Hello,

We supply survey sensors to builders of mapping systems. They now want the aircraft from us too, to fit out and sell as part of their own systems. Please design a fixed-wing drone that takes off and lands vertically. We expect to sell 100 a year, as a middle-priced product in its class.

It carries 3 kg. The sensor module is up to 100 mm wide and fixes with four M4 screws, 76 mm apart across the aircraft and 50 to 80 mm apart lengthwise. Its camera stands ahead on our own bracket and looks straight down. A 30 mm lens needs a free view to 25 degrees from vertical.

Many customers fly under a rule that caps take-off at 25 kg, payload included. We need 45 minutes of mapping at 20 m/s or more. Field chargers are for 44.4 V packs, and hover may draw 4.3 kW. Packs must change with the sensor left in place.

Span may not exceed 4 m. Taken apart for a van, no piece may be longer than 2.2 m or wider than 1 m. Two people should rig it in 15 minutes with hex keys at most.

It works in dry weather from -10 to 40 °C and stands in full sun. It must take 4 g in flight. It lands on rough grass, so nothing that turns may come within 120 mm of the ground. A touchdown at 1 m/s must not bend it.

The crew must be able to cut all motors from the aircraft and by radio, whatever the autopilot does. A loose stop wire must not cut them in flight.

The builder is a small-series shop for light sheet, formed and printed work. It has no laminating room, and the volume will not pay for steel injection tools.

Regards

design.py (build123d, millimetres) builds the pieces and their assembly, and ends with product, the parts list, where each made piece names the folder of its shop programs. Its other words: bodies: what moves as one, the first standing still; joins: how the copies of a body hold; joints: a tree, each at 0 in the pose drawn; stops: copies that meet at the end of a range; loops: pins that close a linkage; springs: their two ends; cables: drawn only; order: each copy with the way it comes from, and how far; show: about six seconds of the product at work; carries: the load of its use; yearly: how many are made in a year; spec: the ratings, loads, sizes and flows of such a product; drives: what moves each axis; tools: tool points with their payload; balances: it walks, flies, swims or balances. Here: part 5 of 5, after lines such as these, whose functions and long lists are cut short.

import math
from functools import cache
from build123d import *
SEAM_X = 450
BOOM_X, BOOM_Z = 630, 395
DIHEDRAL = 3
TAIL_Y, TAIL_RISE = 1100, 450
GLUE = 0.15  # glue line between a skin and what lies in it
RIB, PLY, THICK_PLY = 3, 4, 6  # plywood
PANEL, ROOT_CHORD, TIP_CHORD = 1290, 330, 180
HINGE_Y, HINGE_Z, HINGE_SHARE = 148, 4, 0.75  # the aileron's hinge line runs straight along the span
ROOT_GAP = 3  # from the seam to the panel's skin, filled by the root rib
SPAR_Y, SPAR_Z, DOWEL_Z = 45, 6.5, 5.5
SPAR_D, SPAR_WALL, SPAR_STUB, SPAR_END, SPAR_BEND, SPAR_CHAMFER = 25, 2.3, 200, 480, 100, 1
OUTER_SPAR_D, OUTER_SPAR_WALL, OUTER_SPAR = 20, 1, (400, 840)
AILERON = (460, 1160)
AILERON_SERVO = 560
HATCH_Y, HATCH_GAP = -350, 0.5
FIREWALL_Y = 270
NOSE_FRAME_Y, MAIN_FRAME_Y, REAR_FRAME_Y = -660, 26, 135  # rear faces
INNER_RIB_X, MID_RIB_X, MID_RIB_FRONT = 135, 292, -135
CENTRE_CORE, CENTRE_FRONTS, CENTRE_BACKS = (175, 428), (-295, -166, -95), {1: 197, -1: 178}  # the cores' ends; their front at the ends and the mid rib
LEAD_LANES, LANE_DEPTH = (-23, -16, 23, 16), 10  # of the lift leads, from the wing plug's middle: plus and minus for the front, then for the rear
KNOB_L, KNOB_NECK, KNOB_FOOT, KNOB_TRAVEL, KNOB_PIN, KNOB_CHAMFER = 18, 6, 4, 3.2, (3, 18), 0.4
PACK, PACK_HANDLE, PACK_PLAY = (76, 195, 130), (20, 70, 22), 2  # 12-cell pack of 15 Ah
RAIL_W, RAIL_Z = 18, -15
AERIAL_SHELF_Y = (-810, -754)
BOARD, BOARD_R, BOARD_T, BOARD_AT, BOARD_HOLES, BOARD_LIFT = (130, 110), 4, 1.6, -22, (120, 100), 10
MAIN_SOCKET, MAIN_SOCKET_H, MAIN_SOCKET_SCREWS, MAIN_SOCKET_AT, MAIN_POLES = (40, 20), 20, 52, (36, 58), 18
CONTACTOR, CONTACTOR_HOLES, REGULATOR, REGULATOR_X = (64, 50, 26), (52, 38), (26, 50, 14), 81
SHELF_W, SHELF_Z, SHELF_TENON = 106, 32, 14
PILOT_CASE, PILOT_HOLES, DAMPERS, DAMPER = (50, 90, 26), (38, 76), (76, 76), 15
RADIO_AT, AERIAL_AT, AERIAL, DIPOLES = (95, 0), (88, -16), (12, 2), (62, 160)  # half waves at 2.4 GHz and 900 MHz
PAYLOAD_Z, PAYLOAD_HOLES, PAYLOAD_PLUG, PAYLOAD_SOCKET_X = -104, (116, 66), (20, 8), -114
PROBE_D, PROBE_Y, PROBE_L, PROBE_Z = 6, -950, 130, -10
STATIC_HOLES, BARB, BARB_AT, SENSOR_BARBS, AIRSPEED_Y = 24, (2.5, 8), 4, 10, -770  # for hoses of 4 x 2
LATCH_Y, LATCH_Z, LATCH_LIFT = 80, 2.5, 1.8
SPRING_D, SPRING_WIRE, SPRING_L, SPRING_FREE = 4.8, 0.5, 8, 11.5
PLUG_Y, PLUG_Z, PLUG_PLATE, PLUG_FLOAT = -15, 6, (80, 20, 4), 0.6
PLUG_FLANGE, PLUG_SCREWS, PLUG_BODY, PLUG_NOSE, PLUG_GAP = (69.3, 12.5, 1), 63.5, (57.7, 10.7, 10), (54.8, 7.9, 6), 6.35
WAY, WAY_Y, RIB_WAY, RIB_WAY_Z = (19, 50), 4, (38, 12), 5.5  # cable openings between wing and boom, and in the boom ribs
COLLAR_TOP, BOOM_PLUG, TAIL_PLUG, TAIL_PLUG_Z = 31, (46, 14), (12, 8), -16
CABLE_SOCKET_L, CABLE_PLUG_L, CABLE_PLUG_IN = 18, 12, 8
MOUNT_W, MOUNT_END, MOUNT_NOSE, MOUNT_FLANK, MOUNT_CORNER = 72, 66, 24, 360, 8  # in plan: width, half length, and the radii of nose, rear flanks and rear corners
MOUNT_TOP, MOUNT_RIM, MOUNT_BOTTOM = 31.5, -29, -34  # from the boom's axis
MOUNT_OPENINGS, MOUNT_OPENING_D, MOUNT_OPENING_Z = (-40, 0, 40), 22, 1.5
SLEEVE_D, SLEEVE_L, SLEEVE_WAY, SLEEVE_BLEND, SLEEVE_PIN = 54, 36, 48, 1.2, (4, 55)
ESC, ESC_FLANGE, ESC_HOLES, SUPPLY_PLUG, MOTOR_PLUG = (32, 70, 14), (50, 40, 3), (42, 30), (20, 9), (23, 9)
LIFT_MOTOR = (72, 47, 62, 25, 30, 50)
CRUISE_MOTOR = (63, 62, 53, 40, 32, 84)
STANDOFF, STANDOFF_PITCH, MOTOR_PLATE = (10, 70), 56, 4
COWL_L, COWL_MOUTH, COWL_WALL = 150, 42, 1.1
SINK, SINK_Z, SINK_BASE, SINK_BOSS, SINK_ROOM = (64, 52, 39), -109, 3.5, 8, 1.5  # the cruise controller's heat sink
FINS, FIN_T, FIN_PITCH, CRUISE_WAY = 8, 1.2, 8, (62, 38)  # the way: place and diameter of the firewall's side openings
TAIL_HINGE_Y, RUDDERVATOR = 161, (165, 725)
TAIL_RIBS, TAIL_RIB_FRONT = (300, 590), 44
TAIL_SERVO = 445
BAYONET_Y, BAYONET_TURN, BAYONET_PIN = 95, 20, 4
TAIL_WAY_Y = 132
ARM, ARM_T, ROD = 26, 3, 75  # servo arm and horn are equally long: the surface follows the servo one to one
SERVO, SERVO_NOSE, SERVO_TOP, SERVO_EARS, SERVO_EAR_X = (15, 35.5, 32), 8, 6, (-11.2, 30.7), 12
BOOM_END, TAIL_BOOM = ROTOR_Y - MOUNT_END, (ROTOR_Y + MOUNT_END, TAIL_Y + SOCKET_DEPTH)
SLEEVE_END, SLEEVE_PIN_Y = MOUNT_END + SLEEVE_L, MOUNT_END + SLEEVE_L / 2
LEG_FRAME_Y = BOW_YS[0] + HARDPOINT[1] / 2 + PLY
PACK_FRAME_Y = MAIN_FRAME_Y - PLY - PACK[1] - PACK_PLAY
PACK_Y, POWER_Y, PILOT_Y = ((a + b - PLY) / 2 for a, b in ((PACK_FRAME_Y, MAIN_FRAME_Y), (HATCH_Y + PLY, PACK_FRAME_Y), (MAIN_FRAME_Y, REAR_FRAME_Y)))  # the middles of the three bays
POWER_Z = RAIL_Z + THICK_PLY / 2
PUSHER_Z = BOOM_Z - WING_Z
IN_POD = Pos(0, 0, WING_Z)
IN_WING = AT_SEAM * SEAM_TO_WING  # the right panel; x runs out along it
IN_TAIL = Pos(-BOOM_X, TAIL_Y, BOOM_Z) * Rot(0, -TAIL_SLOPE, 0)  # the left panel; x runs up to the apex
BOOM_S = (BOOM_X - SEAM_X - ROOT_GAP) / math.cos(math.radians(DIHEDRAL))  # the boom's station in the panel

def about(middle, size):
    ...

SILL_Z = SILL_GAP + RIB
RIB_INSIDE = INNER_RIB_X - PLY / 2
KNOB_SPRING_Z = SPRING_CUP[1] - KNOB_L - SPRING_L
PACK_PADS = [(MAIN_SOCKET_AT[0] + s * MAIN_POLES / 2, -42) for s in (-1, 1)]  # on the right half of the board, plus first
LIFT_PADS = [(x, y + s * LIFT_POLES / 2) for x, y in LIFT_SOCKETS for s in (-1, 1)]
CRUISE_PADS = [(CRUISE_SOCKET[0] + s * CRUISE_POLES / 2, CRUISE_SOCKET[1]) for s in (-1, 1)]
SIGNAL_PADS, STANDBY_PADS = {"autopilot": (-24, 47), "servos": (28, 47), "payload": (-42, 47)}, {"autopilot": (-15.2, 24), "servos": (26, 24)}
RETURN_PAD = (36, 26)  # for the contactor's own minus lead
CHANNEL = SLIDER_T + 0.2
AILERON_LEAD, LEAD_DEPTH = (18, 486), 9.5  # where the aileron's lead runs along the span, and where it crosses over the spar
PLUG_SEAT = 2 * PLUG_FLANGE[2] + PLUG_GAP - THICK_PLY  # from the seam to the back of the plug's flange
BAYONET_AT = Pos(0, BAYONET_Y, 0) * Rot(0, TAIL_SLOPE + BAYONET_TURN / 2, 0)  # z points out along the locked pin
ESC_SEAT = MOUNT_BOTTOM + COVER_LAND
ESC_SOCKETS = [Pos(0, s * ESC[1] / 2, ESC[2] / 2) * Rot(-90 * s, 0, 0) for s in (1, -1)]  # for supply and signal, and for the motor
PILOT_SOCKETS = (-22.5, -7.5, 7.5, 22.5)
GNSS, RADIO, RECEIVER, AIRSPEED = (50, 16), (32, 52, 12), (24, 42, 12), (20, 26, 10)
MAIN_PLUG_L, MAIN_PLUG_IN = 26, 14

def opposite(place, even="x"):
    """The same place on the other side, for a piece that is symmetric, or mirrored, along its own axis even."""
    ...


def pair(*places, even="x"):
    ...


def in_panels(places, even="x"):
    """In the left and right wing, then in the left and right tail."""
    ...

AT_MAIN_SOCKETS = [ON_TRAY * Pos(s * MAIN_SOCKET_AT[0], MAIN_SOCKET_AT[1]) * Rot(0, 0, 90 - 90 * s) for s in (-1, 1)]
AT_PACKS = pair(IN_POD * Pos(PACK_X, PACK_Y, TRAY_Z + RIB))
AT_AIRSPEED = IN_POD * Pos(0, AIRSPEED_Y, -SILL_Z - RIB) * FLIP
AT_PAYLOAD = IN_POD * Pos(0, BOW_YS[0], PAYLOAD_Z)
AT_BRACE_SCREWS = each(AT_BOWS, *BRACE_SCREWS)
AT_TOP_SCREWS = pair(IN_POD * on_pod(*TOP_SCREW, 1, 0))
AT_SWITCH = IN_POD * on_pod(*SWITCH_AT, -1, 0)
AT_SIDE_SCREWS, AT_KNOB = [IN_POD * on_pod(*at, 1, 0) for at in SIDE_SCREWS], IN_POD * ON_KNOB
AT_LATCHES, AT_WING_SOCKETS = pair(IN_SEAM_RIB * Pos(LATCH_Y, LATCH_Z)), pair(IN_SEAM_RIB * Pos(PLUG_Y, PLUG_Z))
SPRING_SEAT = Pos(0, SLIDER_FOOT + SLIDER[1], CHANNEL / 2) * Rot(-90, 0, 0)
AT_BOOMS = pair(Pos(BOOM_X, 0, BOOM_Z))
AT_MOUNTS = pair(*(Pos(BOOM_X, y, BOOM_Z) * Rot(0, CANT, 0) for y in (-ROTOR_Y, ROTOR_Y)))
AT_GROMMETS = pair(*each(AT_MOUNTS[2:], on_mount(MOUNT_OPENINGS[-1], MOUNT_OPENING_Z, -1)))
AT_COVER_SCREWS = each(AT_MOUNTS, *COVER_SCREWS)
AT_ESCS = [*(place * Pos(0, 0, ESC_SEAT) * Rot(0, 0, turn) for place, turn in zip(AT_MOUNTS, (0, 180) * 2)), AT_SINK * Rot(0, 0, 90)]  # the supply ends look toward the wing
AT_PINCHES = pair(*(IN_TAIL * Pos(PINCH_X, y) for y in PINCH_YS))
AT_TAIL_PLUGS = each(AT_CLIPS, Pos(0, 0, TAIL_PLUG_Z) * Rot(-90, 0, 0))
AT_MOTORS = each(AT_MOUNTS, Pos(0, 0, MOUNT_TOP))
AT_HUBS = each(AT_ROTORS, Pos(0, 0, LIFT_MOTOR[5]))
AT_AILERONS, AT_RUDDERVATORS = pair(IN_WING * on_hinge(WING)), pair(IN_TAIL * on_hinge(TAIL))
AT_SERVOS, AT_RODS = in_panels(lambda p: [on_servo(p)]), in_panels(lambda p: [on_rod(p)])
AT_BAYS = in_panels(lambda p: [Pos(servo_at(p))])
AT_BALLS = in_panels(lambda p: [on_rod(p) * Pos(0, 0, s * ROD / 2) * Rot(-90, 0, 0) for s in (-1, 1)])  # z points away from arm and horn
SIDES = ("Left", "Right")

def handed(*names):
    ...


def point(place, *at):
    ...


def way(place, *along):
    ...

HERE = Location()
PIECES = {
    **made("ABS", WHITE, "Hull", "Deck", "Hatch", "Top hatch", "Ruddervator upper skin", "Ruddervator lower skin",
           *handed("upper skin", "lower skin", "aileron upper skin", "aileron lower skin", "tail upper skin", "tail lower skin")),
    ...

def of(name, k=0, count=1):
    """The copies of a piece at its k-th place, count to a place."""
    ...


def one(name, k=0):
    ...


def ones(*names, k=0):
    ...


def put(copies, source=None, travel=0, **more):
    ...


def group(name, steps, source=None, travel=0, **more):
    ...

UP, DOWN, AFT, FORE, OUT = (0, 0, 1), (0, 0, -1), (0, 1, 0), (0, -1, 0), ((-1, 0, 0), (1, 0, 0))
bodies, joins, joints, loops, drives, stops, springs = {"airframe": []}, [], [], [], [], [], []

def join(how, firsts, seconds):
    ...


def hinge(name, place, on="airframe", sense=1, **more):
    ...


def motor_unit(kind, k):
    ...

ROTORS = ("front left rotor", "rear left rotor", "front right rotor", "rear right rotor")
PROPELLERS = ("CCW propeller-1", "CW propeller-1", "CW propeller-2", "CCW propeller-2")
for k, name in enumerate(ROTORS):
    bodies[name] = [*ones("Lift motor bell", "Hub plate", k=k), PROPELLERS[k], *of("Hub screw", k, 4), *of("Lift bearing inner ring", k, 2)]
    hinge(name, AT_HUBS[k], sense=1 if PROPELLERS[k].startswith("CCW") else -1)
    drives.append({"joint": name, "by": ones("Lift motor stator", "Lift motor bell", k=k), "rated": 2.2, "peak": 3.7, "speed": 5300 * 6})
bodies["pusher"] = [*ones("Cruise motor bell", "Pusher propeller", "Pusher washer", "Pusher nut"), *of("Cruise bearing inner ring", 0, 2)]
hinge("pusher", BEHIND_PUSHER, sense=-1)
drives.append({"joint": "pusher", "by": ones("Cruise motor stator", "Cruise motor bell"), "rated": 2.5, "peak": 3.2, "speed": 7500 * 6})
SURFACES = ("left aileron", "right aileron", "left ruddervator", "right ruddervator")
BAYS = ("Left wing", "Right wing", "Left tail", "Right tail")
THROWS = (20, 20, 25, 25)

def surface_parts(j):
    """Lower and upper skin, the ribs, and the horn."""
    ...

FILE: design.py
for j, (name, place) in enumerate(zip(SURFACES, in_panels(lambda p: [Pos(p["servo"], *p["hinge"]) * Rot(0, -90, 0)]))):
    at_arm, at_horn = (ones("Rod ball", "Link screw", "Link nut", k=2 * j + end) for end in (0, 1))
    bodies[f"{name} servo"] = [*ones("Servo output", "Servo arm", "Servo arm screw", k=j), *at_arm]
    bodies[f"{name} rod"] = [one("Pushrod", j), *of("Rod end", j, 2), *of("Jam nut", j, 2)]
    bodies[name] = [*surface_parts(j), *at_horn]
    hinge(f"{name} servo", AT_SERVOS[j], range=[-THROWS[j], THROWS[j]])
    hinge(f"{name} rod", AT_BALLS[2 * j], on=f"{name} servo")
    hinge(name, place)
    loops.append({"between": [f"{name} rod", name], "at": point(AT_BALLS[2 * j + 1], 0, 0, 0), "axis": way(place, 0, 0, 1)})
    drives.append({"joint": f"{name} servo", "by": ones("Servo case", "Servo output", k=j), "rated": 0.7, "peak": 2, "speed": 400})
    join("glue", surface_parts(j)[:1], surface_parts(j)[1:])
    join("glue", surface_parts(j)[1:2], surface_parts(j)[2:])

for k, side in enumerate(SIDES):
    name, slider = f"{side.lower()} wing latch", one("Latch slider", k)
    bodies[name] = [slider]
    joints.append({"name": name, "type": "slide", "on": "airframe", "moves": name, "at": point(AT_LATCHES[k], 0, 0, CHANNEL / 2), "axis": list(UP), "range": [0, LATCH_LIFT]})
    stops += [{"joint": name, "at": at, "between": [slider, one("Latch housing", k)]} for at in (0, LATCH_LIFT)]
    springs.append({"copy": one("Latch spring", k), "from": [name, point(AT_LATCHES[k] * SPRING_SEAT, 0, 0, 0)], "to": ["airframe", point(AT_LATCHES[k] * SPRING_SEAT, 0, 0, SPRING_L)]})
bodies["hatch latch"] = ["Latch button-1"]
joints.append({"name": "hatch latch", "type": "slide", "on": "airframe", "moves": "hatch latch", "at": point(AT_KNOB, 0, 0, -KNOB_L / 2), "axis": way(AT_KNOB, *DOWN), "range": [0, KNOB_TRAVEL]})
stops += [{"joint": "hatch latch", "at": at, "between": ones("Latch button", "Button pin")} for at in (0, KNOB_TRAVEL)]
springs.append({"copy": "Latch spring-3", "from": ["airframe", point(AT_KNOB, 0, 0, KNOB_SPRING_Z)], "to": ["hatch latch", point(AT_KNOB, 0, 0, KNOB_SPRING_Z + SPRING_L)]})

POD_RIBS = [*of("Inner rib", 0, 2), *of("Mid rib", 0, 2), *of("Seam rib", 0, 2)]
FRAMES = ones("Hatch frame", "Pack frame", "Main frame", "Rear frame")
NOSE_STRIPS, HATCH_BLOCKS, SIDE_BLOCKS, SIDE_SEALS, UPPER_CORES, LOWER_CORES = (
    ones(*handed(name)) for name in ("nose strip", "hatch block", "side block", "side seal", "centre upper core", "centre lower core"))
TOP_FORMERS = ones("Front top former", "Middle top former")
join("glue", ones("Hull", "Deck"), [*FRAMES[::3], "Firewall-1", *POD_RIBS, *NOSE_STRIPS])
join("glue", ["Hull-1"], [*FRAMES[1:3], *ones("Deck", "Probe post", "Nose frame", "Leg frame", "Sill", "Front hardpoint", "Rear hardpoint", "Front leg saddle", "Rear leg saddle", "Window frame")])
join("glue", of("Longeron", 0, 2), [*FRAMES, "Leg frame-1", "Battery tray-1"])
join("glue", of("Inner rib", 0, 2), FRAMES)
join("glue", of("Pack rail", 0, 2), FRAMES[:3])
join("glue", ["Pack divider-1"], ["Battery tray-1", *FRAMES[1:3]])
join("glue", ["Avionics shelf-1"], FRAMES[2:])
join("glue", ["Centre spar-1"], POD_RIBS)
join("glue", ["Dowel tube-1"], [*POD_RIBS[:4], *of("Dowel socket", 0, 2)])
joins += [[a, b, "glue"] for upper, lower in zip(UPPER_CORES, LOWER_CORES) for a, b in (("Deck-1", upper), (upper, lower), (lower, "Hull-1"))]
join("glue", ["Nose frame-1"], [*ones("Latch block", "Sill"), *SIDE_BLOCKS])
join("glue", ["Main frame-1"], HATCH_BLOCKS)
join("glue", ["Sill-1"], ones("Aerial shelf", "Hatch seal", "Deck", "Leg frame"))
join("glue", ["Hatch-1"], ones("Hatch sill", "Hatch former", "Latch plate"))
join("glue", ["Hatch former-1"], [*of("Hatch pin", 0, 2), "Hatch sill-1"])
join("glue", ["Latch block-1"], ["Button pin-1"])
join("glue", ["Top hatch-1"], TOP_FORMERS)
join("glue", ["Hatch frame-1"], ones("Arch seal", "Payload socket"))
join("glue", ["Rear hardpoint-1"], ones("Rear frame", "Firewall"))
joins += [[*ones(*names), "glue"] for names in (("Probe post", "Nose probe"), ("Front hardpoint", "Leg frame"), ("Window frame", "Window pane"))]
# The light modules and the aerials stick on foam tape, which peels off
joins += [[*ones(*names), "glue"] for names in (("Power tray", "Servo regulator"), ("Aerial shelf", "Satellite receiver"), ("Aerial shelf", "Airspeed sensor"))]
join("glue", ["Rear frame-1"], ones("Command aerial", "Telemetry aerial"))
join("solder", ["Distribution board-1"], [*of("Lift socket", 0, 4), "Cruise socket-1"])
# Inserts are knurled and melted in; plugs hold by their sprung contacts and latches, and pull off by hand
joins += [[block, copy, "press"] for block, copy in zip([*SIDE_BLOCKS, *HATCH_BLOCKS], of("Hatch insert", 0, 4))]
join("press", ["Front hardpoint-1"], of("Payload insert", 0, 4))
joins += [[*ones(f"{name} socket", f"{name} plug", k=k), "press"] for name, count in (("Main", 2), ("Lift", 4), ("Cruise", 1), ("Boom", 2), ("Tail lead", 2)) for k in range(count)]
joins += [[*ones("Speed controller", f"{name} plug", k=k), "press"] for name in ("Supply", "Motor") for k in range(5)]
join("tie", of("Battery strap", 0, 2), [*of("Battery", 0, 2), *of("Longeron", 0, 2)])
for k, (radio, end) in enumerate((("Command receiver-1", "Front"), ("Telemetry radio-1", "Rear"))):
    join("glue", of("Inner rib", k), [SIDE_SEALS[k], radio])
    join("glue", of("Seam rib", k), ones("Connector plate", "Dowel socket", k=k))
    join("glue", of("Bow bush", k, 4), ones(f"{end} hardpoint", f"{end} leg saddle"))
    join("glue", of("Bow", k), [one("Brace", k), *of("Foot pad", k, 2)])


def seam_steps(k):
    inward = OUT[1 - k]
    return [put(one("Latch housing", k)), put(one("Latch slider", k), OUT[k], 10), put(one("Latch spring", k), OUT[k], 10), put(one("Seam rib", k), OUT[k], 10),
            put(of("Latch screw", k, 2), OUT[k], 16), put(ones("Connector plate", "Dowel socket", k=k), inward, 10),
            put(one("Wing socket", k), OUT[k], 20), put(of("Connector screw", k, 2), OUT[k], 14)]


def bow_steps(k):
    steps = [put(one("Bow", k)), put(one("Brace", k), DOWN, 40), *(put(one("Brace screw", n), way(AT_BRACE_SCREWS[n], *UP), 14) for n in (2 * k, 2 * k + 1))]
    return [*group(f"bow {k + 1}", [*steps, put(of("Foot pad", k, 2), DOWN, 5)], DOWN, 20), put(of("Bow washer", k, 4), DOWN, 5), put(of("Bow screw", k, 4), DOWN, 25)]


def surface_steps(j, place, wire):
    """Hangs a control surface on its wire, which goes in through the panel's end fitting, without glue."""
    lower, upper, *bearing_ribs, horn_copy = surface_parts(j)
    span, top = way(place, 1 if j in (1, 2) else -1, 0, 0), way(place, *UP)
    return [*group(SURFACES[j], [put(lower), put(bearing_ribs, top, 15), put(horn_copy, way(place, 0, 0.2, 1), 45), put(upper, top, 15)], AFT, 90), put(wire, span, 900)]


def servo_steps(j):
    below, axis = way(AT_BAYS[j], *DOWN), way(AT_SERVOS[j], *DOWN)
    servo = [put(ones("Servo case", "Servo output", k=j)), put(one("Servo arm", j), axis, 6), put(one("Servo arm screw", j), axis, 8)]
    unit = [put(one(f"{BAYS[j]} servo cover")), *group(f"{SURFACES[j]} servo and arm", servo, way(AT_BAYS[j], *UP), 40), put(of("Servo screw", j, 2), axis, 10)]
    rod = [put(one("Pushrod", j))]
    for end, source in enumerate((FORE, AFT)):
        rod += [put(one("Jam nut", 2 * j + end), source, 14), put(ones("Rod end", "Rod ball", k=2 * j + end), source, 12)]
    return [*group(f"{SURFACES[j]} servo", unit, below, 40), put(of("Cover screw", j, 4), below, 12), *group(f"{SURFACES[j]} rod", rod, below, 20),
            put(of("Link screw", j, 2), axis, 16), put(of("Link nut", j, 2), [-v for v in axis], 8)]


def skin_steps(j, skin, half_core):
    frame, top = one(f"{BAYS[j]} servo frame"), way(AT_BAYS[j], *UP)
    join("glue", [skin], [frame, half_core])
    return group(f"{BAYS[j].lower()} lower skin", [put(skin), put([frame, half_core], top, 20)], way(AT_BAYS[j], *DOWN), 40)


def wing_steps(k):
    """The root rib is glued in a jig that holds stub and dowel as the centre wing will. Outboard of the boom the ribs slide on the spars, so the skins grow freely in the sun."""
    place, side = pair(IN_WING)[k], SIDES[k]
    tip, top, below = way(place, *OUT[k]), way(place, *UP), way(place, *DOWN)
    root, upper, lower, upper_core, lower_core, winglet = ones(*(f"{side} {name}" for name in ("root rib", "upper skin", "lower skin", "upper core", "lower core", "winglet")))
    spar, outer_spar, tip_spar, rear_spar_copy = ones("Wing spar", "Outer spar", "Tip spar", "Wing rear spar", k=k)
    inner = ones("Inner boom rib", "Outer boom rib", "Inner hinge rib", k=k)
    outer = ones("Second wing rib", "Third wing rib", "Outer hinge rib", k=k)
    join("glue", [spar], [root, outer_spar, *inner[:2]])
    join("glue", [tip_spar], outer[1:2])
    join("glue", [rear_spar_copy], [inner[-1], *outer])
    join("glue", [upper, lower], [root, winglet, rear_spar_copy, *inner, *outer])
    join("glue", [upper, lower_core], [upper_core])
    join("glue", [root], [one("Wing dowel", k), one("Connector plate", k + 2)])
    joins.append([upper, lower, "glue"])
    root_steps = [put(root), put([*ones("Latch pin", "Wing dowel", k=k), one("Connector plate", k + 2)], OUT[1 - k], 35), put(one("Latch pin nut", k), OUT[k], 10),
                  put(one("Wing plug", k), OUT[1 - k], 20), put(of("Connector screw", k + 2, 2), OUT[1 - k], 14)]
    steps = [put(spar), *group(f"{side.lower()} root", root_steps, tip, SPAR_END + 50), *(put(rib, tip, SPAR_END) for rib in inner), put(outer_spar, tip, 90),
             *(put(rib, tip, 220) for rib in outer[:2]), put(rear_spar_copy, AFT, 60), put(outer[2], tip, 10), put(tip_spar, tip, 550), *skin_steps(k, lower, lower_core)]
    for n in (2 * k, 2 * k + 1):
        join("glue", of("Saddle", n), [one("Key pin", n), *inner[:2]])
        steps += group(f"saddle {n + 1}", [put(one("Saddle", n)), put(one("Key pin", n), DOWN, 12)], below, 45)
        steps += [put(of("Tongue screw", n, 4)[::2], way(place, *OUT[1 - k]), 14), put(of("Tongue screw", n, 4)[1::2], tip, 14)]
    return [*steps, put(upper_core, top, 40), put(upper, top, 40), put(winglet, tip, PANEL - AILERON[1]), *surface_steps(k, AT_AILERONS[k], one("Aileron wire", k)),
            put(one("Wire screw", k), tip, 14), *servo_steps(k)]


def tail_steps(k):
    """The spar is glued into the socket only: ribs and apex fitting slide on it."""
    place, side = pair(IN_TAIL)[k], SIDES[k]
    apex, top = way(place, *OUT[1 - k]), way(place, *UP)
    socket, upper, lower, fitting = ones(*(f"{side} {name}" for name in ("tail socket", "tail upper skin", "tail lower skin", "apex fitting")))
    spar, rear_spar_copy, bayonet, upper_core, lower_core = ones("Tail spar", "Tail rear spar", "Bayonet pin", f"{side} tail core", f"{SIDES[1 - k]} tail core", k=k)
    first, last = of("Tail hinge rib", k, 2)
    ribs, inserts = [first, *of("Tail rib", k, 2), last], of("Apex insert", 0, 4)[k::2]
    join("glue", [upper, lower], [socket, fitting, *ribs])
    join("glue", [rear_spar_copy], [upper, lower, *ribs])
    join("glue", [upper, lower_core], [upper_core])
    join("glue", [socket], [spar, bayonet])
    join("press", [fitting], inserts)
    joins.append([upper, lower, "glue"])
    return [put(socket), put(bayonet, way(pair(IN_TAIL * BAYONET_AT)[k], *UP), 12), put(spar, apex, 25), *(put(rib, apex, 620) for rib in ribs), put(rear_spar_copy, AFT, 90),
            *skin_steps(k + 2, lower, lower_core), put(upper_core, top, 30), put(upper, top, 30), put(fitting, apex, 25), put(inserts, DOWN, 8),
            *surface_steps(k + 2, AT_RUDDERVATORS[k], one("Ruddervator wire", k)), *servo_steps(k + 2)]


def controller_steps(n):
    """A controller lies on thermal paste, and comes off by its two plugs and four screws."""
    top = way(AT_ESCS[n], *UP)
    return [put(one("Speed controller", n), top, 5), put(of("Controller screw", n, 4), top, 8),
            *(put(one(name, n), way(AT_ESCS[n] * socket, *UP), CABLE_PLUG_IN) for name, socket in zip(("Supply plug", "Motor plug"), ESC_SOCKETS))]


def boom_steps(k):
    """Tubes and mounts are bonded in a jig that sets the motors' lean."""
    boom, tail_boom = ones(f"{SIDES[k]} boom", f"{SIDES[k]} tail boom")
    front, rear, collar, socket, clip, tail_socket = ones("Front mount", "Rear mount", "Socket collar", "Boom socket", "Socket clip", "Tail lead socket", k=k)
    pins = of("Sleeve pin", k, 3)
    join("glue", [boom], [front, rear, collar])
    join("glue", [tail_boom], [rear, clip])
    joins.extend([[collar, socket, "glue"], [clip, tail_socket, "glue"], *([housing, copy, "press"] for housing, copy in zip((front, rear, rear), pins))])
    steps = [put(boom), put(front, FORE, SLEEVE_L + 5), put(rear, AFT, SLEEVE_L + 5), put(tail_boom, AFT, SLEEVE_L + 5), put(pins, way(AT_MOUNTS[2 * k], 1, 0, 0), 60)]
    for n, housing in ((2 * k, front), (2 * k + 1, rear)):
        below = way(AT_MOUNTS[n], *DOWN)
        join("press", [housing], of("Grommet", n))
        steps += [put(motor_unit("Lift", n), way(AT_MOTORS[n], *UP), 10), put(of("Lift motor screw", n, 4), below, 70), put(one("Grommet", n), way(AT_GROMMETS[n], *UP), 8),
                  *group(f"lift controller {n + 1}", [put(one("Mount cover", n)), *controller_steps(n)], below, 20),
                  *(put(copy, way(place, *UP), 8) for copy, place in zip(of("Mount screw", n, 4), AT_COVER_SCREWS[4 * n:]))]
    return [*steps, put(collar, UP, 10), put(socket, UP, 20), put(clip, AFT, 35), put(tail_socket, AFT, 35), put(one("Boom plug", k), UP, 10)]


POWER = [put("Power tray-1"), put("Contactor-1", DOWN, 5), put(of("Contactor screw", 0, 4), UP, 10), put([*of("Main socket", 0, 2), "Servo regulator-1"], UP, 5),
         put(of("Main socket screw", 0, 4), UP, 14), put(of("Main socket nut", 0, 4), DOWN, 8), put(of("Board standoff", 0, 4), UP, 5), put(of("Standoff screw", 0, 4), DOWN, 10),
         *group("board", [put("Distribution board-1"), put([*of("Lift socket", 0, 4), "Cruise socket-1"], UP, 5)], UP, 10), put(of("Board screw", 0, 4), UP, 10)]
SHELF = [put("Avionics shelf-1"), put(of("Damper", 0, 4), UP, 12), put(of("Damper nut", 1, 4), DOWN, 10)]
AUTOPILOT = [put("Autopilot tray-1"), put("Autopilot-1", UP, 5), put(of("Autopilot screw", 0, 4), DOWN, 10)]
SKELETON = [put("Main frame-1"), put(HATCH_BLOCKS, AFT, 5), *(put(copy, way(place, *UP), 8) for copy, place in zip(of("Hatch insert", 1, 2), AT_TOP_SCREWS)),
            *group("shelf", SHELF, AFT, 10), put([*of("Longeron", 0, 2), *of("Pack rail", 0, 2)], FORE, 130), put("Rear frame-1", AFT, 10), put("Pack frame-1", FORE, 280),
            put("Battery tray-1", UP, 20), put("Pack divider-1", UP, 130), put("Hatch frame-1", FORE, 100), put(ones("Leg frame", "Payload socket"), FORE, 10), *(put(one("Inner rib", k), OUT[k], 10) for k in (0, 1)),
            put(SIDE_SEALS, UP, 20), put(ones("Centre spar", "Dowel tube"), OUT[1], 600), *(put(one("Mid rib", k), OUT[k], 170) for k in (0, 1)),
            *(step for k in (0, 1) for step in group(f"{SIDES[k].lower()} seam rib", seam_steps(k), OUT[k], 20))]
FIREWALL = [put("Firewall-1"), put([*of("Motor standoff", 0, 4), "Heat sink-1"], AFT, 5), put(of("Firewall washer", 0, 6), FORE, 5), put(of("Firewall screw", 0, 6), FORE, 20)]
HATCH = [put("Hatch-1"), put(ones("Hatch former", "Latch plate"), DOWN, 160), put("Hatch sill-1", DOWN, 20), put(of("Hatch pin", 0, 2), AFT, 10)]
NOSE_FRAME = [put("Nose frame-1"), put("Latch block-1", AFT, 5), put("Latch spring-3", way(AT_KNOB, *UP), 30), put("Latch button-1", way(AT_KNOB, *UP), 20), put("Button pin-1", OUT[1], 20)]

ORDER = [
    put("Hull-1"), put(ones("Front hardpoint", "Rear hardpoint", "Window frame"), UP, 200), put(ones("Front leg saddle", "Rear leg saddle"), DOWN, 30),
    put([*of("Bow bush", 0, 8), *of("Payload insert", 0, 4), "Window pane-1"], UP, 35), put("Arming switch-1", way(AT_SWITCH, *DOWN), 10), put("Switch nut-1", way(AT_SWITCH, *UP), 8),
    put(LOWER_CORES, UP, 60), *group("skeleton", SKELETON, UP, 200), put(NOSE_STRIPS, UP, 60), put(UPPER_CORES, UP, 60), put("Probe post-1", UP, 80), put("Nose probe-1", AFT, PROBE_L),
    *group("nose frame", NOSE_FRAME, UP, 150), *group("sill", [put("Sill-1"), put("Aerial shelf-1", DOWN, 5), put("Airspeed sensor-1", DOWN, 5)], UP, 150),
    put(ones("Hatch seal", "Satellite receiver"), UP, 150), put(SIDE_BLOCKS, FORE, 5), *(put(copy, way(place, *UP), 8) for copy, place in zip(of("Hatch insert", 0, 2), AT_SIDE_SCREWS)),
    put("Payload plate-1", path=[[0, 8, 0], [0, 0, 120], [0, 40, 0], [0, 0, 150]]), put(of("Payload screw", 0, 4), UP, 12),
    put(ones("Command aerial", "Telemetry aerial"), FORE, 5), *group("firewall", FIREWALL, UP, 150), put("Deck-1", UP, 160), put("Arch seal-1", FORE, 10), *bow_steps(0), *bow_steps(1),
    *group("power", POWER, UP, 200), put(of("Power tray screw", 0, 4), UP, 12), put([*of("Lift plug", 0, 4), "Cruise plug-1"], UP, 10),
    *group("autopilot", AUTOPILOT, UP, 100), put(of("Damper nut", 0, 4), UP, 10), put("Command receiver-1", OUT[1], 20), put("Telemetry radio-1", OUT[0], 20),
    *controller_steps(4), *group("cruise motor", [put("Motor plate-1"), put(motor_unit("Cruise", 0), AFT, 10), put(of("Cruise motor screw", 0, 4), FORE, 12)], AFT, 20),
    put(of("Motor plate screw", 0, 4), AFT, 14), put("Cowl-1", AFT, 210), put(of("Cowl screw", 0, 4), AFT, COWL_L),
]
for k, side in enumerate(SIDES):
    ORDER += group(f"{side.lower()} wing", wing_steps(k), OUT[k], SPAR_STUB + 10, aside={one("Latch slider", k): [0, 0, LATCH_LIFT]})
    ORDER += [put(one("Wing lock screw", k), DOWN, 20), *group(f"{side.lower()} boom", boom_steps(k), DOWN, 40), put(of("Saddle cap", k, 2), DOWN, 30), put([*of("Hand screw", k, 2), *of("Saddle screw", k, 2)], DOWN, 20)]
    join("clamp", [*of("Saddle", k, 2), *of("Saddle cap", k, 2)], [one(f"{side} boom")])
for k, side in enumerate(SIDES):
    ORDER += [put(one("Tail lead plug", k), AFT, 25),
              *group(f"{side.lower()} tail", tail_steps(k), AFT, 150, turn={"at": point(AT_BOOMS[k], 0, TAIL_Y, 0), "axis": list(AFT), "angle": BAYONET_TURN * OUT[k][0]})]
    join("clamp", ones(f"{side} tail socket"), ones(f"{side} tail boom"))
ORDER += [put(of("Apex plate", 0, 2), DOWN, 5), put(of("Apex screw", 0, 4), DOWN, 8)]
for k, pinch in enumerate(AT_PINCHES[::2]):
    ORDER += [put(of("Pinch nut", k, 2), way(pinch, *DOWN), 8), put(of("Pinch screw", k, 2), way(pinch, *UP), 22)]
# The packs drop in from above, clear of the payload, and their straps are buckled on top of them.
ORDER += [*(put(one("Battery", k), UP, 270) for k in (0, 1)), put(of("Battery strap", 0, 2), in_place="threaded"), put(of("Main plug", 0, 2), UP, 16),
          *group("top hatch", [put("Top hatch-1"), put(TOP_FORMERS, DOWN, 110)], UP, 110), *(put(copy, way(place, *UP), 12) for copy, place in zip(of("Top hatch screw", 0, 2), AT_TOP_SCREWS)),
          *group("hatch", HATCH, path=[[0, -14, 0], [0, 0, 160]], aside={"Latch button-1": [KNOB_TRAVEL * v for v in way(AT_KNOB, *DOWN)]}),
          *(put(copy, way(place, *UP), 10) for copy, place in zip(of("Hatch side screw", 0, 2), AT_SIDE_SCREWS)),
          put("Pusher propeller-1", AFT, 45), put("Pusher washer-1", AFT, 20), put("Pusher nut-1", AFT, 16)]
for k, hub in enumerate(AT_HUBS):
    ORDER += [put(PROPELLERS[k], way(hub, *UP), 20), put(one("Hub plate", k), way(hub, *UP), 10), put(of("Hub screw", k, 4), way(hub, *UP), 20)]


# ---------------------------------------------------------------- harness

def lead(d, colour, place, *corners):
    """Straight runs, with bends of a little over three diameters' radius."""
    corners = [Vector(point(place, *corner)) for corner in corners]
    ways = [(b - a).normalized() for a, b in zip(corners, corners[1:])]
    through = [(corners[0], ways[0])]
    for corner, u, v in zip(corners[1:], ways, ways[1:]):
        back = 3.3 * d * math.tan(math.radians(u.get_angle(v)) / 2)
        through += [(corner - u * back, u), (corner + v * back, v)]
    through.append((corners[-1], ways[-1]))
    return {"d": d, "finish": f"{colour} rubber", "through": [["airframe", [round(v, 2) for v in at], [round(v, 3) for v in along]] for at, along in through]}


def both_sides(cable):
    image = lambda v: [-v[0], *v[1:]]
    return [{**cable, "through": [[body, image(at), image(along)] for body, at, along in cable["through"]]}, cable]


def local(place, *at):
    return tuple(point(place, *at))


MAIN_WIRE, POWER_WIRE, PHASE_WIRE = 6, 4.4, 3.5  # 8, 10 and 12 AWG
WING_LOOM, LOOM, SERVO_LEAD, SIGNAL, COAX, HOSE = 5, 4, 3, 2.4, 2, 4  # 12 cores; heavy or many cores; 3 cores of 22 AWG; 3 or 4 light cores
POLES = ("red", "black")
BOARD_Y, MAIN_Y, BOARD_TOP = POWER_Y + BOARD_AT, POWER_Y + MAIN_SOCKET_AT[1], POWER_Z + RIB + BOARD_LIFT + BOARD_T
PLUGS_TOP, UNDER_TRAY, LANE_Z = BOARD_TOP + CABLE_SOCKET_L + CABLE_PLUG_L, POWER_Z - 21, 28  # leads pass the packs beside their bay, at the height of the lanes
CONTACTOR_ENDS, PACK_LEADS = about(POWER_Y, CONTACTOR[1]), PACK_Y - PACK[1] / 2 + 12
PILOT_Z = SHELF_Z + 2 * RIB + DAMPER + 8  # of the autopilot's sockets
PILOT_SIDE, PILOT_ENDS, PILOT_YS = PILOT_CASE[0] / 2 - 2, about(PILOT_Y, PILOT_CASE[1] - 4), [PILOT_Y + y for y in PILOT_SOCKETS]
SOCKET_BACK, PLUG_BACK = SEAM_X - THICK_PLY - PLUG_BODY[2], SEAM_X + PLUG_SEAT + PLUG_BODY[2]
ABOVE_PLUG, BELOW_SOCKET, IN_BOOM = PUSHER_Z + COLLAR_TOP + CABLE_PLUG_L, PUSHER_Z + COLLAR_TOP - CABLE_SOCKET_L, -5.5  # in a boom the leads pass under the sleeve pins
ESC_Z, ESC_END = ESC_SEAT + ESC[2] / 2, ESC[1] / 2 + CABLE_PLUG_L  # of the plugs in a mount


def wing_to_boom(d, colour, start, x, y, z):
    """From the wing's plug at start, through the boom rib at the height z, and down to the boom's plug."""
    rising = lambda at: z + (at - SEAM_X - ROOT_GAP) * math.tan(math.radians(DIHEDRAL))
    return lead(d, colour, IN_POD, (PLUG_BACK, start, z), (PLUG_BACK + 15, start, z), (BOOM_X - 40, y, rising(BOOM_X - 40)), (x, y, rising(x)), (x, y, ABOVE_PLUG))


def along_boom(d, colour, start, rear, x, z):
    """From the boom's socket through a sleeve to the supply plug of the front or the rear controller; x and z: its place on that plug."""
    sense = -1 if rear else 1
    in_mount = [(x, sense * y, level_z + z) for y, level_z in ((2 * SLEEVE_END, IN_BOOM - 4), (MOUNT_END - 2, ESC_Z + 7), (ESC_END + 4, ESC_Z), (ESC_END, ESC_Z))]
    return lead(d, colour, IN_POD, (*start, BELOW_SOCKET), (*start, PUSHER_Z + IN_BOOM + z), *(local(IN_POD.inverse() * AT_MOUNTS[2 + rear], *at) for at in in_mount))


half, middle = [], []
for pack, socket in zip(AT_PACKS, AT_MAIN_SOCKETS):  # the packs are alike, so the leads of the left one cross
    for n, colour in enumerate(POLES):
        pole = (n - 0.5) * MAIN_POLES
        start, end = local(pack, pole, PACK_LEADS - PACK_Y, PACK[2]), local(socket, pole, 0, MAIN_SOCKET_H + MAIN_PLUG_L)
        middle.append(lead(MAIN_WIRE, colour, HERE, start, *((*at[:2], end[2] + 22 + 10 * n) for at in (start, end)), end))
for colour, (x, y) in zip(POLES, PACK_PADS):
    from_socket, to_board = [(x, MAIN_Y, z) for z in (POWER_Z, UNDER_TRAY)], [(x, BOARD_Y + y, z) for z in (UNDER_TRAY, BOARD_TOP - BOARD_T)]
    runs = [[*from_socket, (x, CONTACTOR_ENDS[1], UNDER_TRAY)], [(x, CONTACTOR_ENDS[0], UNDER_TRAY), *to_board]] if colour == "red" else [[*from_socket, *to_board]]
    half += [lead(MAIN_WIRE, colour, IN_POD, *run) for run in runs]
for n, ((x, y), lane, pole, rank) in enumerate(zip(LIFT_PADS, LEAD_LANES, (-15, -8, 15, 8), (0, 1, 3, 2))):  # plus, minus, minus, plus: the same from either side
    colour, y, lane, pole, z = POLES[n % 2], BOARD_Y + y, PLUG_Y + lane, WAY_Y + pole, PLUGS_TOP + 15 + 12 * (n == 2)
    rib_y, beside_core, aside = POWER_Y - 8 + 10 * rank, CENTRE_CORE[0] - 15 - 6 * rank, 1 if n in (1, 2) else -1
    half += [lead(POWER_WIRE, colour, IN_POD, (x, y, PLUGS_TOP), (x, y, z), (95, y, z), (INNER_RIB_X, rib_y, 20), (beside_core, rib_y + 30, PLUG_Z), (beside_core, lane, PLUG_Z), (SOCKET_BACK, lane, PLUG_Z)),
             wing_to_boom(POWER_WIRE, colour, lane, BOOM_X + 3.5 * aside, pole, PLUG_Z), along_boom(POWER_WIRE, colour, (BOOM_X + 3.5 * aside, pole), n // 2, 4 * aside, 0)]
half.append(lead(WING_LOOM, "grey", IN_POD, (PILOT_SIDE, PILOT_YS[0], PILOT_Z), (90, PILOT_YS[0], PILOT_Z), (104, MAIN_FRAME_Y + 4, 42), (104, -4, 42), (INNER_RIB_X, -20, 22),
                 (CENTRE_CORE[0] - 8, PLUG_Y, PLUG_Z), (SOCKET_BACK, PLUG_Y, PLUG_Z)))
half += [wing_to_boom(d, "grey", PLUG_Y + y, BOOM_X + x, WAY_Y + y, PLUG_Z + z) for d, x, y, z in ((SIGNAL, 4, -2, 2), (SIGNAL, 4, 2, -2), (SERVO_LEAD, -4, -2, -1.5))]
half += [along_boom(SIGNAL, "grey", (BOOM_X, WAY_Y + 2 * s), rear, 0, 3) for rear, s in enumerate((-1, 1))]
SERVO_BACK, OVER_SPAR = SERVO_TOP + SERVO[2], SPAR_Z + OUTER_SPAR_D / 2 + 1.7
half.append(lead(SERVO_LEAD, "grey", IN_WING, local(IN_WING.inverse() * IN_POD, PLUG_BACK, PLUG_Y + 2, PLUG_Z + 2), (30, PLUG_Y + 2, 8), (BOOM_S - 40, WAY_Y + 2, 8), (BOOM_S + 30, WAY_Y + 2, 8),
                 (BOOM_S + 55, AILERON_LEAD[0], 7), (AILERON_LEAD[1] - 18, AILERON_LEAD[0], 7), (AILERON_LEAD[1], AILERON_LEAD[0], 15), (AILERON_LEAD[1], SPAR_Y - 11, OVER_SPAR),
                 (AILERON_LEAD[1], SPAR_Y + 16, OVER_SPAR), (AILERON_LEAD[1], HINGE_Y - ROD + 14, HINGE_Z), (AILERON_SERVO - SERVO_BACK, HINGE_Y - ROD + 14, HINGE_Z)))
in_right_tail = lambda x, y, z: local(opposite(IN_TAIL), -x, y, z)
half += [lead(SERVO_LEAD, "grey", AT_BOOMS[1], (-4, WAY_Y - 2, COLLAR_TOP - CABLE_SOCKET_L), (-4, WAY_Y - 2, 3), (-14, WAY_Y + 12, 3), (-10, 200, 9), (0, TAIL_Y - 100, 9), (0, TAIL_Y, TAIL_PLUG_Z),
              (0, TAIL_BOOM[1] - CABLE_PLUG_L - CABLE_SOCKET_L, TAIL_PLUG_Z)),
         lead(SERVO_LEAD, "grey", HERE, local(AT_TAIL_PLUGS[1], 0, 0, CABLE_PLUG_L), (BOOM_X, TAIL_Y + TAIL_WAY_Y, BOOM_Z + TAIL_PLUG_Z), in_right_tail(0, TAIL_WAY_Y, 0),
              in_right_tail(TAIL_RIBS[0] + 20, TAIL_WAY_Y, 0), in_right_tail(TAIL_SERVO - 70, TAIL_HINGE_Y - ROD + 14, 0), in_right_tail(TAIL_SERVO - SERVO_BACK, TAIL_HINGE_Y - ROD + 14, 0))]
for sense, place in zip((-1, 1), AT_MOUNTS[2:]):
    for n in (-1, 0, 1):
        x, y, z, spoke = -4 * n * sense, MOUNT_OPENINGS[-1] + 4 * n, MOUNT_TOP + 5, Vector(-1, 0).rotate(Axis.Z, -25 - 7 * n)
        rising = [(x, sense * at, level_z) for at, level_z in ((ESC_END, ESC_Z), (ESC_END + 13 + n, ESC_Z), (ESC_END + 13 + n, MOUNT_OPENING_Z))]
        half.append(lead(PHASE_WIRE, "black", place, *rising, (x - 22 if sense > 0 else x, y, MOUNT_OPENING_Z), (-58, y, MOUNT_OPENING_Z), (*tuple(spoke * 62)[:2], z),
                         (*tuple(spoke * (LIFT_MOTOR[0] / 2 - 1))[:2], z)))

SINK_Y, MOTOR_Y = FIREWALL_Y + SINK[1] / 2, FIREWALL_Y + STANDOFF[1] + MOTOR_PLATE + 5

to_cruise = lambda s, dy: [(s * x, SINK_Y + dy, z) for x, z in ((CRUISE_WAY[0], PUSHER_Z + s * -dy), (CRUISE_WAY[0], SINK_Z + ESC[2] / 2), (ESC[1] / 2 + CABLE_PLUG_L, SINK_Z + ESC[2] / 2))]
middle += [lead(POWER_WIRE, colour, IN_POD, (x, BOARD_Y + y, PLUGS_TOP), (x, BOARD_Y + y, PLUGS_TOP + 18 + 6 * n), (-86 - 6 * n, BOARD_Y + y, PLUGS_TOP + 18 + 6 * n), (-86 - 6 * n, PACK_FRAME_Y - 15, LANE_Z),
                (-86 - 6 * n, SPAR_Y + 22, LANE_Z), (-62 - 6 * n, REAR_FRAME_Y - 12, 18), (-62 - 6 * n, HINGE_Y + 15, 18), (-CRUISE_WAY[0], FIREWALL_Y - 30, PUSHER_Z + dy), *to_cruise(-1, dy))
           for n, (colour, (x, y), dy) in enumerate(zip(POLES, CRUISE_PADS, (-5.5, 0)))]
middle += [lead(PHASE_WIRE, "black", IN_POD, *to_cruise(1, dy)[::-1], (54, MOTOR_Y, PUSHER_Z - dy), (CRUISE_MOTOR[0] / 2 - 1.2, MOTOR_Y, PUSHER_Z - dy)) for dy in (-4, 0, 4)]
for s, size in zip((-1, 1), (RECEIVER, RADIO)):
    x, (y, z), aerial_y = s * (RIB_INSIDE - size[2] / 2), RADIO_AT, REAR_FRAME_Y - PLY - AERIAL[1]
    middle += [lead(SIGNAL, "grey", IN_POD, (s * PILOT_SIDE, PILOT_YS[2], PILOT_Z), (s * 100, PILOT_YS[2], PILOT_Z), (x, y, 38), (x, y, z + size[1] / 2 - 2)),
               lead(COAX, "black", IN_POD, (x, y, z - size[1] / 2), (x, y, -42), (s * AERIAL_AT[0], y + 15, -42), (s * AERIAL_AT[0], y + 15, AERIAL_AT[1]), (s * AERIAL_AT[0], aerial_y, AERIAL_AT[1]))]
to_pilot = lambda s: [(s * x, y, z) for x, y, z in ((99, PACK_FRAME_Y - 15, LANE_Z), (99, PILOT_YS[1], LANE_Z), (99, PILOT_YS[1], PILOT_Z), (PILOT_SIDE, PILOT_YS[1], PILOT_Z))]
to_nose = lambda s: [(s * x, y, z) for x, y, z in ((PILOT_SIDE, PILOT_YS[3], PILOT_Z), (80, PILOT_YS[3], PILOT_Z), (112, PILOT_YS[3], 40), (112, SPAR_Y + 25, LANE_Z), (112, PACK_FRAME_Y - 15, LANE_Z),
                                                   (108, POWER_Y, 4), (108, HATCH_Y - 20, 4), (104, LEG_FRAME_Y, -15), (70, NOSE_FRAME_Y + 10, -16), (66, AERIAL_SHELF_Y[1] + 16, -14))]
from_board = lambda name, z: [(SIGNAL_PADS[name][0], BOARD_Y + SIGNAL_PADS[name][1], level_z) for level_z in (BOARD_TOP, z)]
from_contactor = lambda dy, x: [(at, POWER_Y + dy, UNDER_TRAY + 4) for at in (math.copysign(CONTACTOR[0] / 2, x), x)]
to_sensor = lambda s: [local(IN_POD.inverse() * AT_AIRSPEED, s * SENSOR_BARBS / 2, 0, AIRSPEED[2] + BARB[1] + dz) for dz in (17, 0)]
to_payload = lambda dx: [(PAYLOAD_SOCKET_X + dx, y, RAIL_Z) for y in (POWER_Y - 20, HATCH_Y + PLY)]
PLUG_ROW, PROBE_END = BOARD_Y + SIGNAL_PADS["servos"][1], PROBE_Y + PROBE_L
middle += [
    lead(SIGNAL, "grey", IN_POD, (-10, PILOT_ENDS[1], PILOT_Z), (-10, REAR_FRAME_Y + 10, PILOT_Z), (-CRUISE_WAY[0], FIREWALL_Y - 30, PUSHER_Z + 5.5), *to_cruise(-1, 5.5)),
    lead(LOOM, "grey", IN_POD, *from_board("autopilot", 40), (-99, PLUG_ROW, 40), *to_pilot(-1)),
    lead(LOOM, "grey", IN_POD, *from_board("servos", 22), (REGULATOR_X, PLUG_ROW - 10, 22), (REGULATOR_X, PLUG_ROW - 10, POWER_Z + RIB + REGULATOR[2])),
    lead(LOOM, "grey", IN_POD, *((REGULATOR_X, POWER_Y + REGULATOR[1] / 2 + dy, POWER_Z + RIB + REGULATOR[2] / 2) for dy in (0, 18)), *to_pilot(1)),
    lead(SIGNAL, "grey", IN_POD, *from_board("payload", 16), (PAYLOAD_SOCKET_X + 5, PLUG_ROW, 16), *to_payload(5)),
    lead(LOOM, "grey", IN_POD, (6, PILOT_ENDS[1], PILOT_Z), (6, REAR_FRAME_Y + 25, PILOT_Z), (-68, REAR_FRAME_Y + 25, 52), (-68, REAR_FRAME_Y - 20, 52), (-92, PILOT_YS[1], LANE_Z + 8),
         (-103, -50, LANE_Z + 8), (-103, PACK_FRAME_Y - 15, LANE_Z + 8), (PAYLOAD_SOCKET_X - 4, PLUG_ROW + 10, LANE_Z), *to_payload(-4)),
    *(lead(1.6, colour, IN_POD, *from_contactor(dy, x), (x, POWER_Y + dy, POWER_Z + 6), *((pad[0], BOARD_Y + pad[1], z) for z in (POWER_Z + 6, BOARD_TOP - BOARD_T)))
      for colour, dy, x, pad in (("red", -10, -54, STANDBY_PADS["autopilot"]), ("red", -10, 54, STANDBY_PADS["servos"]), ("black", 4, 54, RETURN_PAD))),
    lead(SIGNAL, "grey", IN_POD, *from_contactor(4, -75), *(local(IN_POD.inverse() * AT_SWITCH, 0, 0, z) for z in (-32, -15 - GLUE))),
    lead(SIGNAL, "grey", IN_POD, *from_contactor(18, -106), (-106, PACK_FRAME_Y - 15, LANE_Z), (-106, RADIO_AT[0], LANE_Z), (-106, *RADIO_AT), (RECEIVER[2] - RIB_INSIDE, *RADIO_AT)),
    lead(SIGNAL, "grey", IN_POD, *to_nose(-1), *((x, AERIAL_SHELF_Y[1] + 10, 2) for x in (-30, 0)), (0, sum(AERIAL_SHELF_Y) / 2 + GNSS[0] / 2, 2)),
    lead(SIGNAL, "grey", IN_POD, *to_nose(1), *((x, AIRSPEED_Y, -SILL_Z - RIB - AIRSPEED[2] / 2) for x in (40, AIRSPEED[0] / 2 - 1.5))),
    lead(HOSE, "clear", IN_POD, (0, PROBE_END + BARB[1], PROBE_Z), (0, PROBE_END + 22, PROBE_Z), (-SENSOR_BARBS / 2, PROBE_END + 22, to_sensor(-1)[0][2]), *to_sensor(-1)),
    lead(HOSE, "clear", IN_POD, (PROBE_D / 2 + BARB[1], PROBE_END - BARB_AT, PROBE_Z), (26, PROBE_END - BARB_AT, PROBE_Z), (26, PROBE_END + 20, to_sensor(1)[0][2]), *to_sensor(1)),
]

product = {
    "name": "Twin-boom VTOL fixed-wing drone",
    "yearly": 100,
    "pieces": PIECES,
    "bodies": bodies,
    "joins": joins,
    "joints": joints,
    "loops": loops,
    "stops": stops,
    "springs": springs,
    "drives": drives,
    "tools": [{"on": "Payload plate-1", "at": point(AT_PAYLOAD, 0, -25, PLY), "payload_kg": 3}],
    "balances": True,  # it flies; on the ground it stands on its four feet
    # 44.4 V, 98 A in hover, 281 A peak in transition (4 x 54 + 65): two packs in parallel, 140 A each, by 8 AWG through their 150 A fuses and 160 A plugs,
    #   the contactor in the plus lead, and the board's shunts, which read to 330 A. One pack alone holds the hover.
    #   Lift motors: one 80 A controller in each mount, 25 A in hover and 54 A peak, by a 10 AWG pair through board plug, wing plug, boom plug and supply plug; three 12 AWG phases.
    #   Cruise motor: an 80 A controller on the heat sink, 26 A in cruise and 65 A peak, by a 10 AWG pair from its board plug; three 12 AWG phases.
    #   The controllers limit their own current and brake and park the motors; as on all such aircraft, no fuse can take a single rotor away in hover.
    # 7.4 V, 15 A from the servo regulator: the autopilot's servo rail, and from there by the wing looms to the four servos, 3 A each at stall.
    # 5 V, 3 A from the board, with the readings of voltage and current: the autopilot, which feeds satellite receiver, radio, command receiver and air-data sensor.
    #   Each of these two rails has its own standby outlet ahead of the contactor, and its own fuse on the board: after a stop the aircraft still glides under control.
    # 12 V, 3 A from the board: two poles of the payload's socket in the hatch frame.
    #   Its other ten go to the autopilot: trigger (output 10), exposure feedback, the satellite receiver's time pulse, a serial pair, a CAN pair and three grounds.
    #   Through them the autopilot fires and geotags the camera, and passes its commands and previews over the telemetry radio.
    # Signals: the autopilot's outputs 1 to 4 to the lift controllers and 5 to 8 to the servos by the wing looms, 9 to the cruise controller.
    # Stop: the contactor latches. A long press on the hull's button arms it; a short one, or the closing of the receiver's relay, cuts all five motors, whatever the autopilot does.
    #   Both contacts are normally open and have an input each, so a reset, a dropped relay or a broken core changes nothing in flight.
    #   Through a whole lead the contactor reads the resistor across the contact; if it doesn't, it refuses the next arming.
    #   Its 5 V outlet, on its pack side, feeds the command receiver by the relay's lead, besides the autopilot's 5 V: either supply is enough.
    #   Its latch, its gate drive and the button's lamp are fed from its pack side, and return by a thin black lead to a minus pad of their own on the board.
    # The probe's total and static pressure go by a hose each to the air-data sensor, which gives airspeed and height.
    "cables": [*(cable for one_side in half for cable in both_sides(one_side)), *middle],
    "order": ORDER,
    "show": [{"move": {f"{name} servo": throw for name, throw in zip(SURFACES, (20, 20, 25, -25))}, "seconds": 0.6},
             {"move": {f"{name} servo": throw for name, throw in zip(SURFACES, (-20, -20, -25, 25))}, "seconds": 0.9},
             {"move": {**{name: 1440 for name in ROTORS}, **{f"{name} servo": 0 for name in SURFACES}}, "seconds": 1.5, "steady": True},
             {"move": {**{name: 2880 for name in ROTORS}, "pusher": 1440}, "seconds": 1.5, "steady": True},
             {"move": {"pusher": 2880, **{f"{name} servo": throw for name, throw in zip(SURFACES, (10, 10, 12, 12))}}, "seconds": 1.5, "steady": True}],
    "carries": [{"on": ["Payload plate-1"], "newtons": 30}],
    # Where the 25 kg limit holds, it carries the full payload on one pack, at 24.95 kg and for half the time; the autopilot then limits the current to that pack's 150 A.
    "spec": {"size": [3530, None, None], "grams": 22000, "volts": 44.4, "watts": 4300},
}
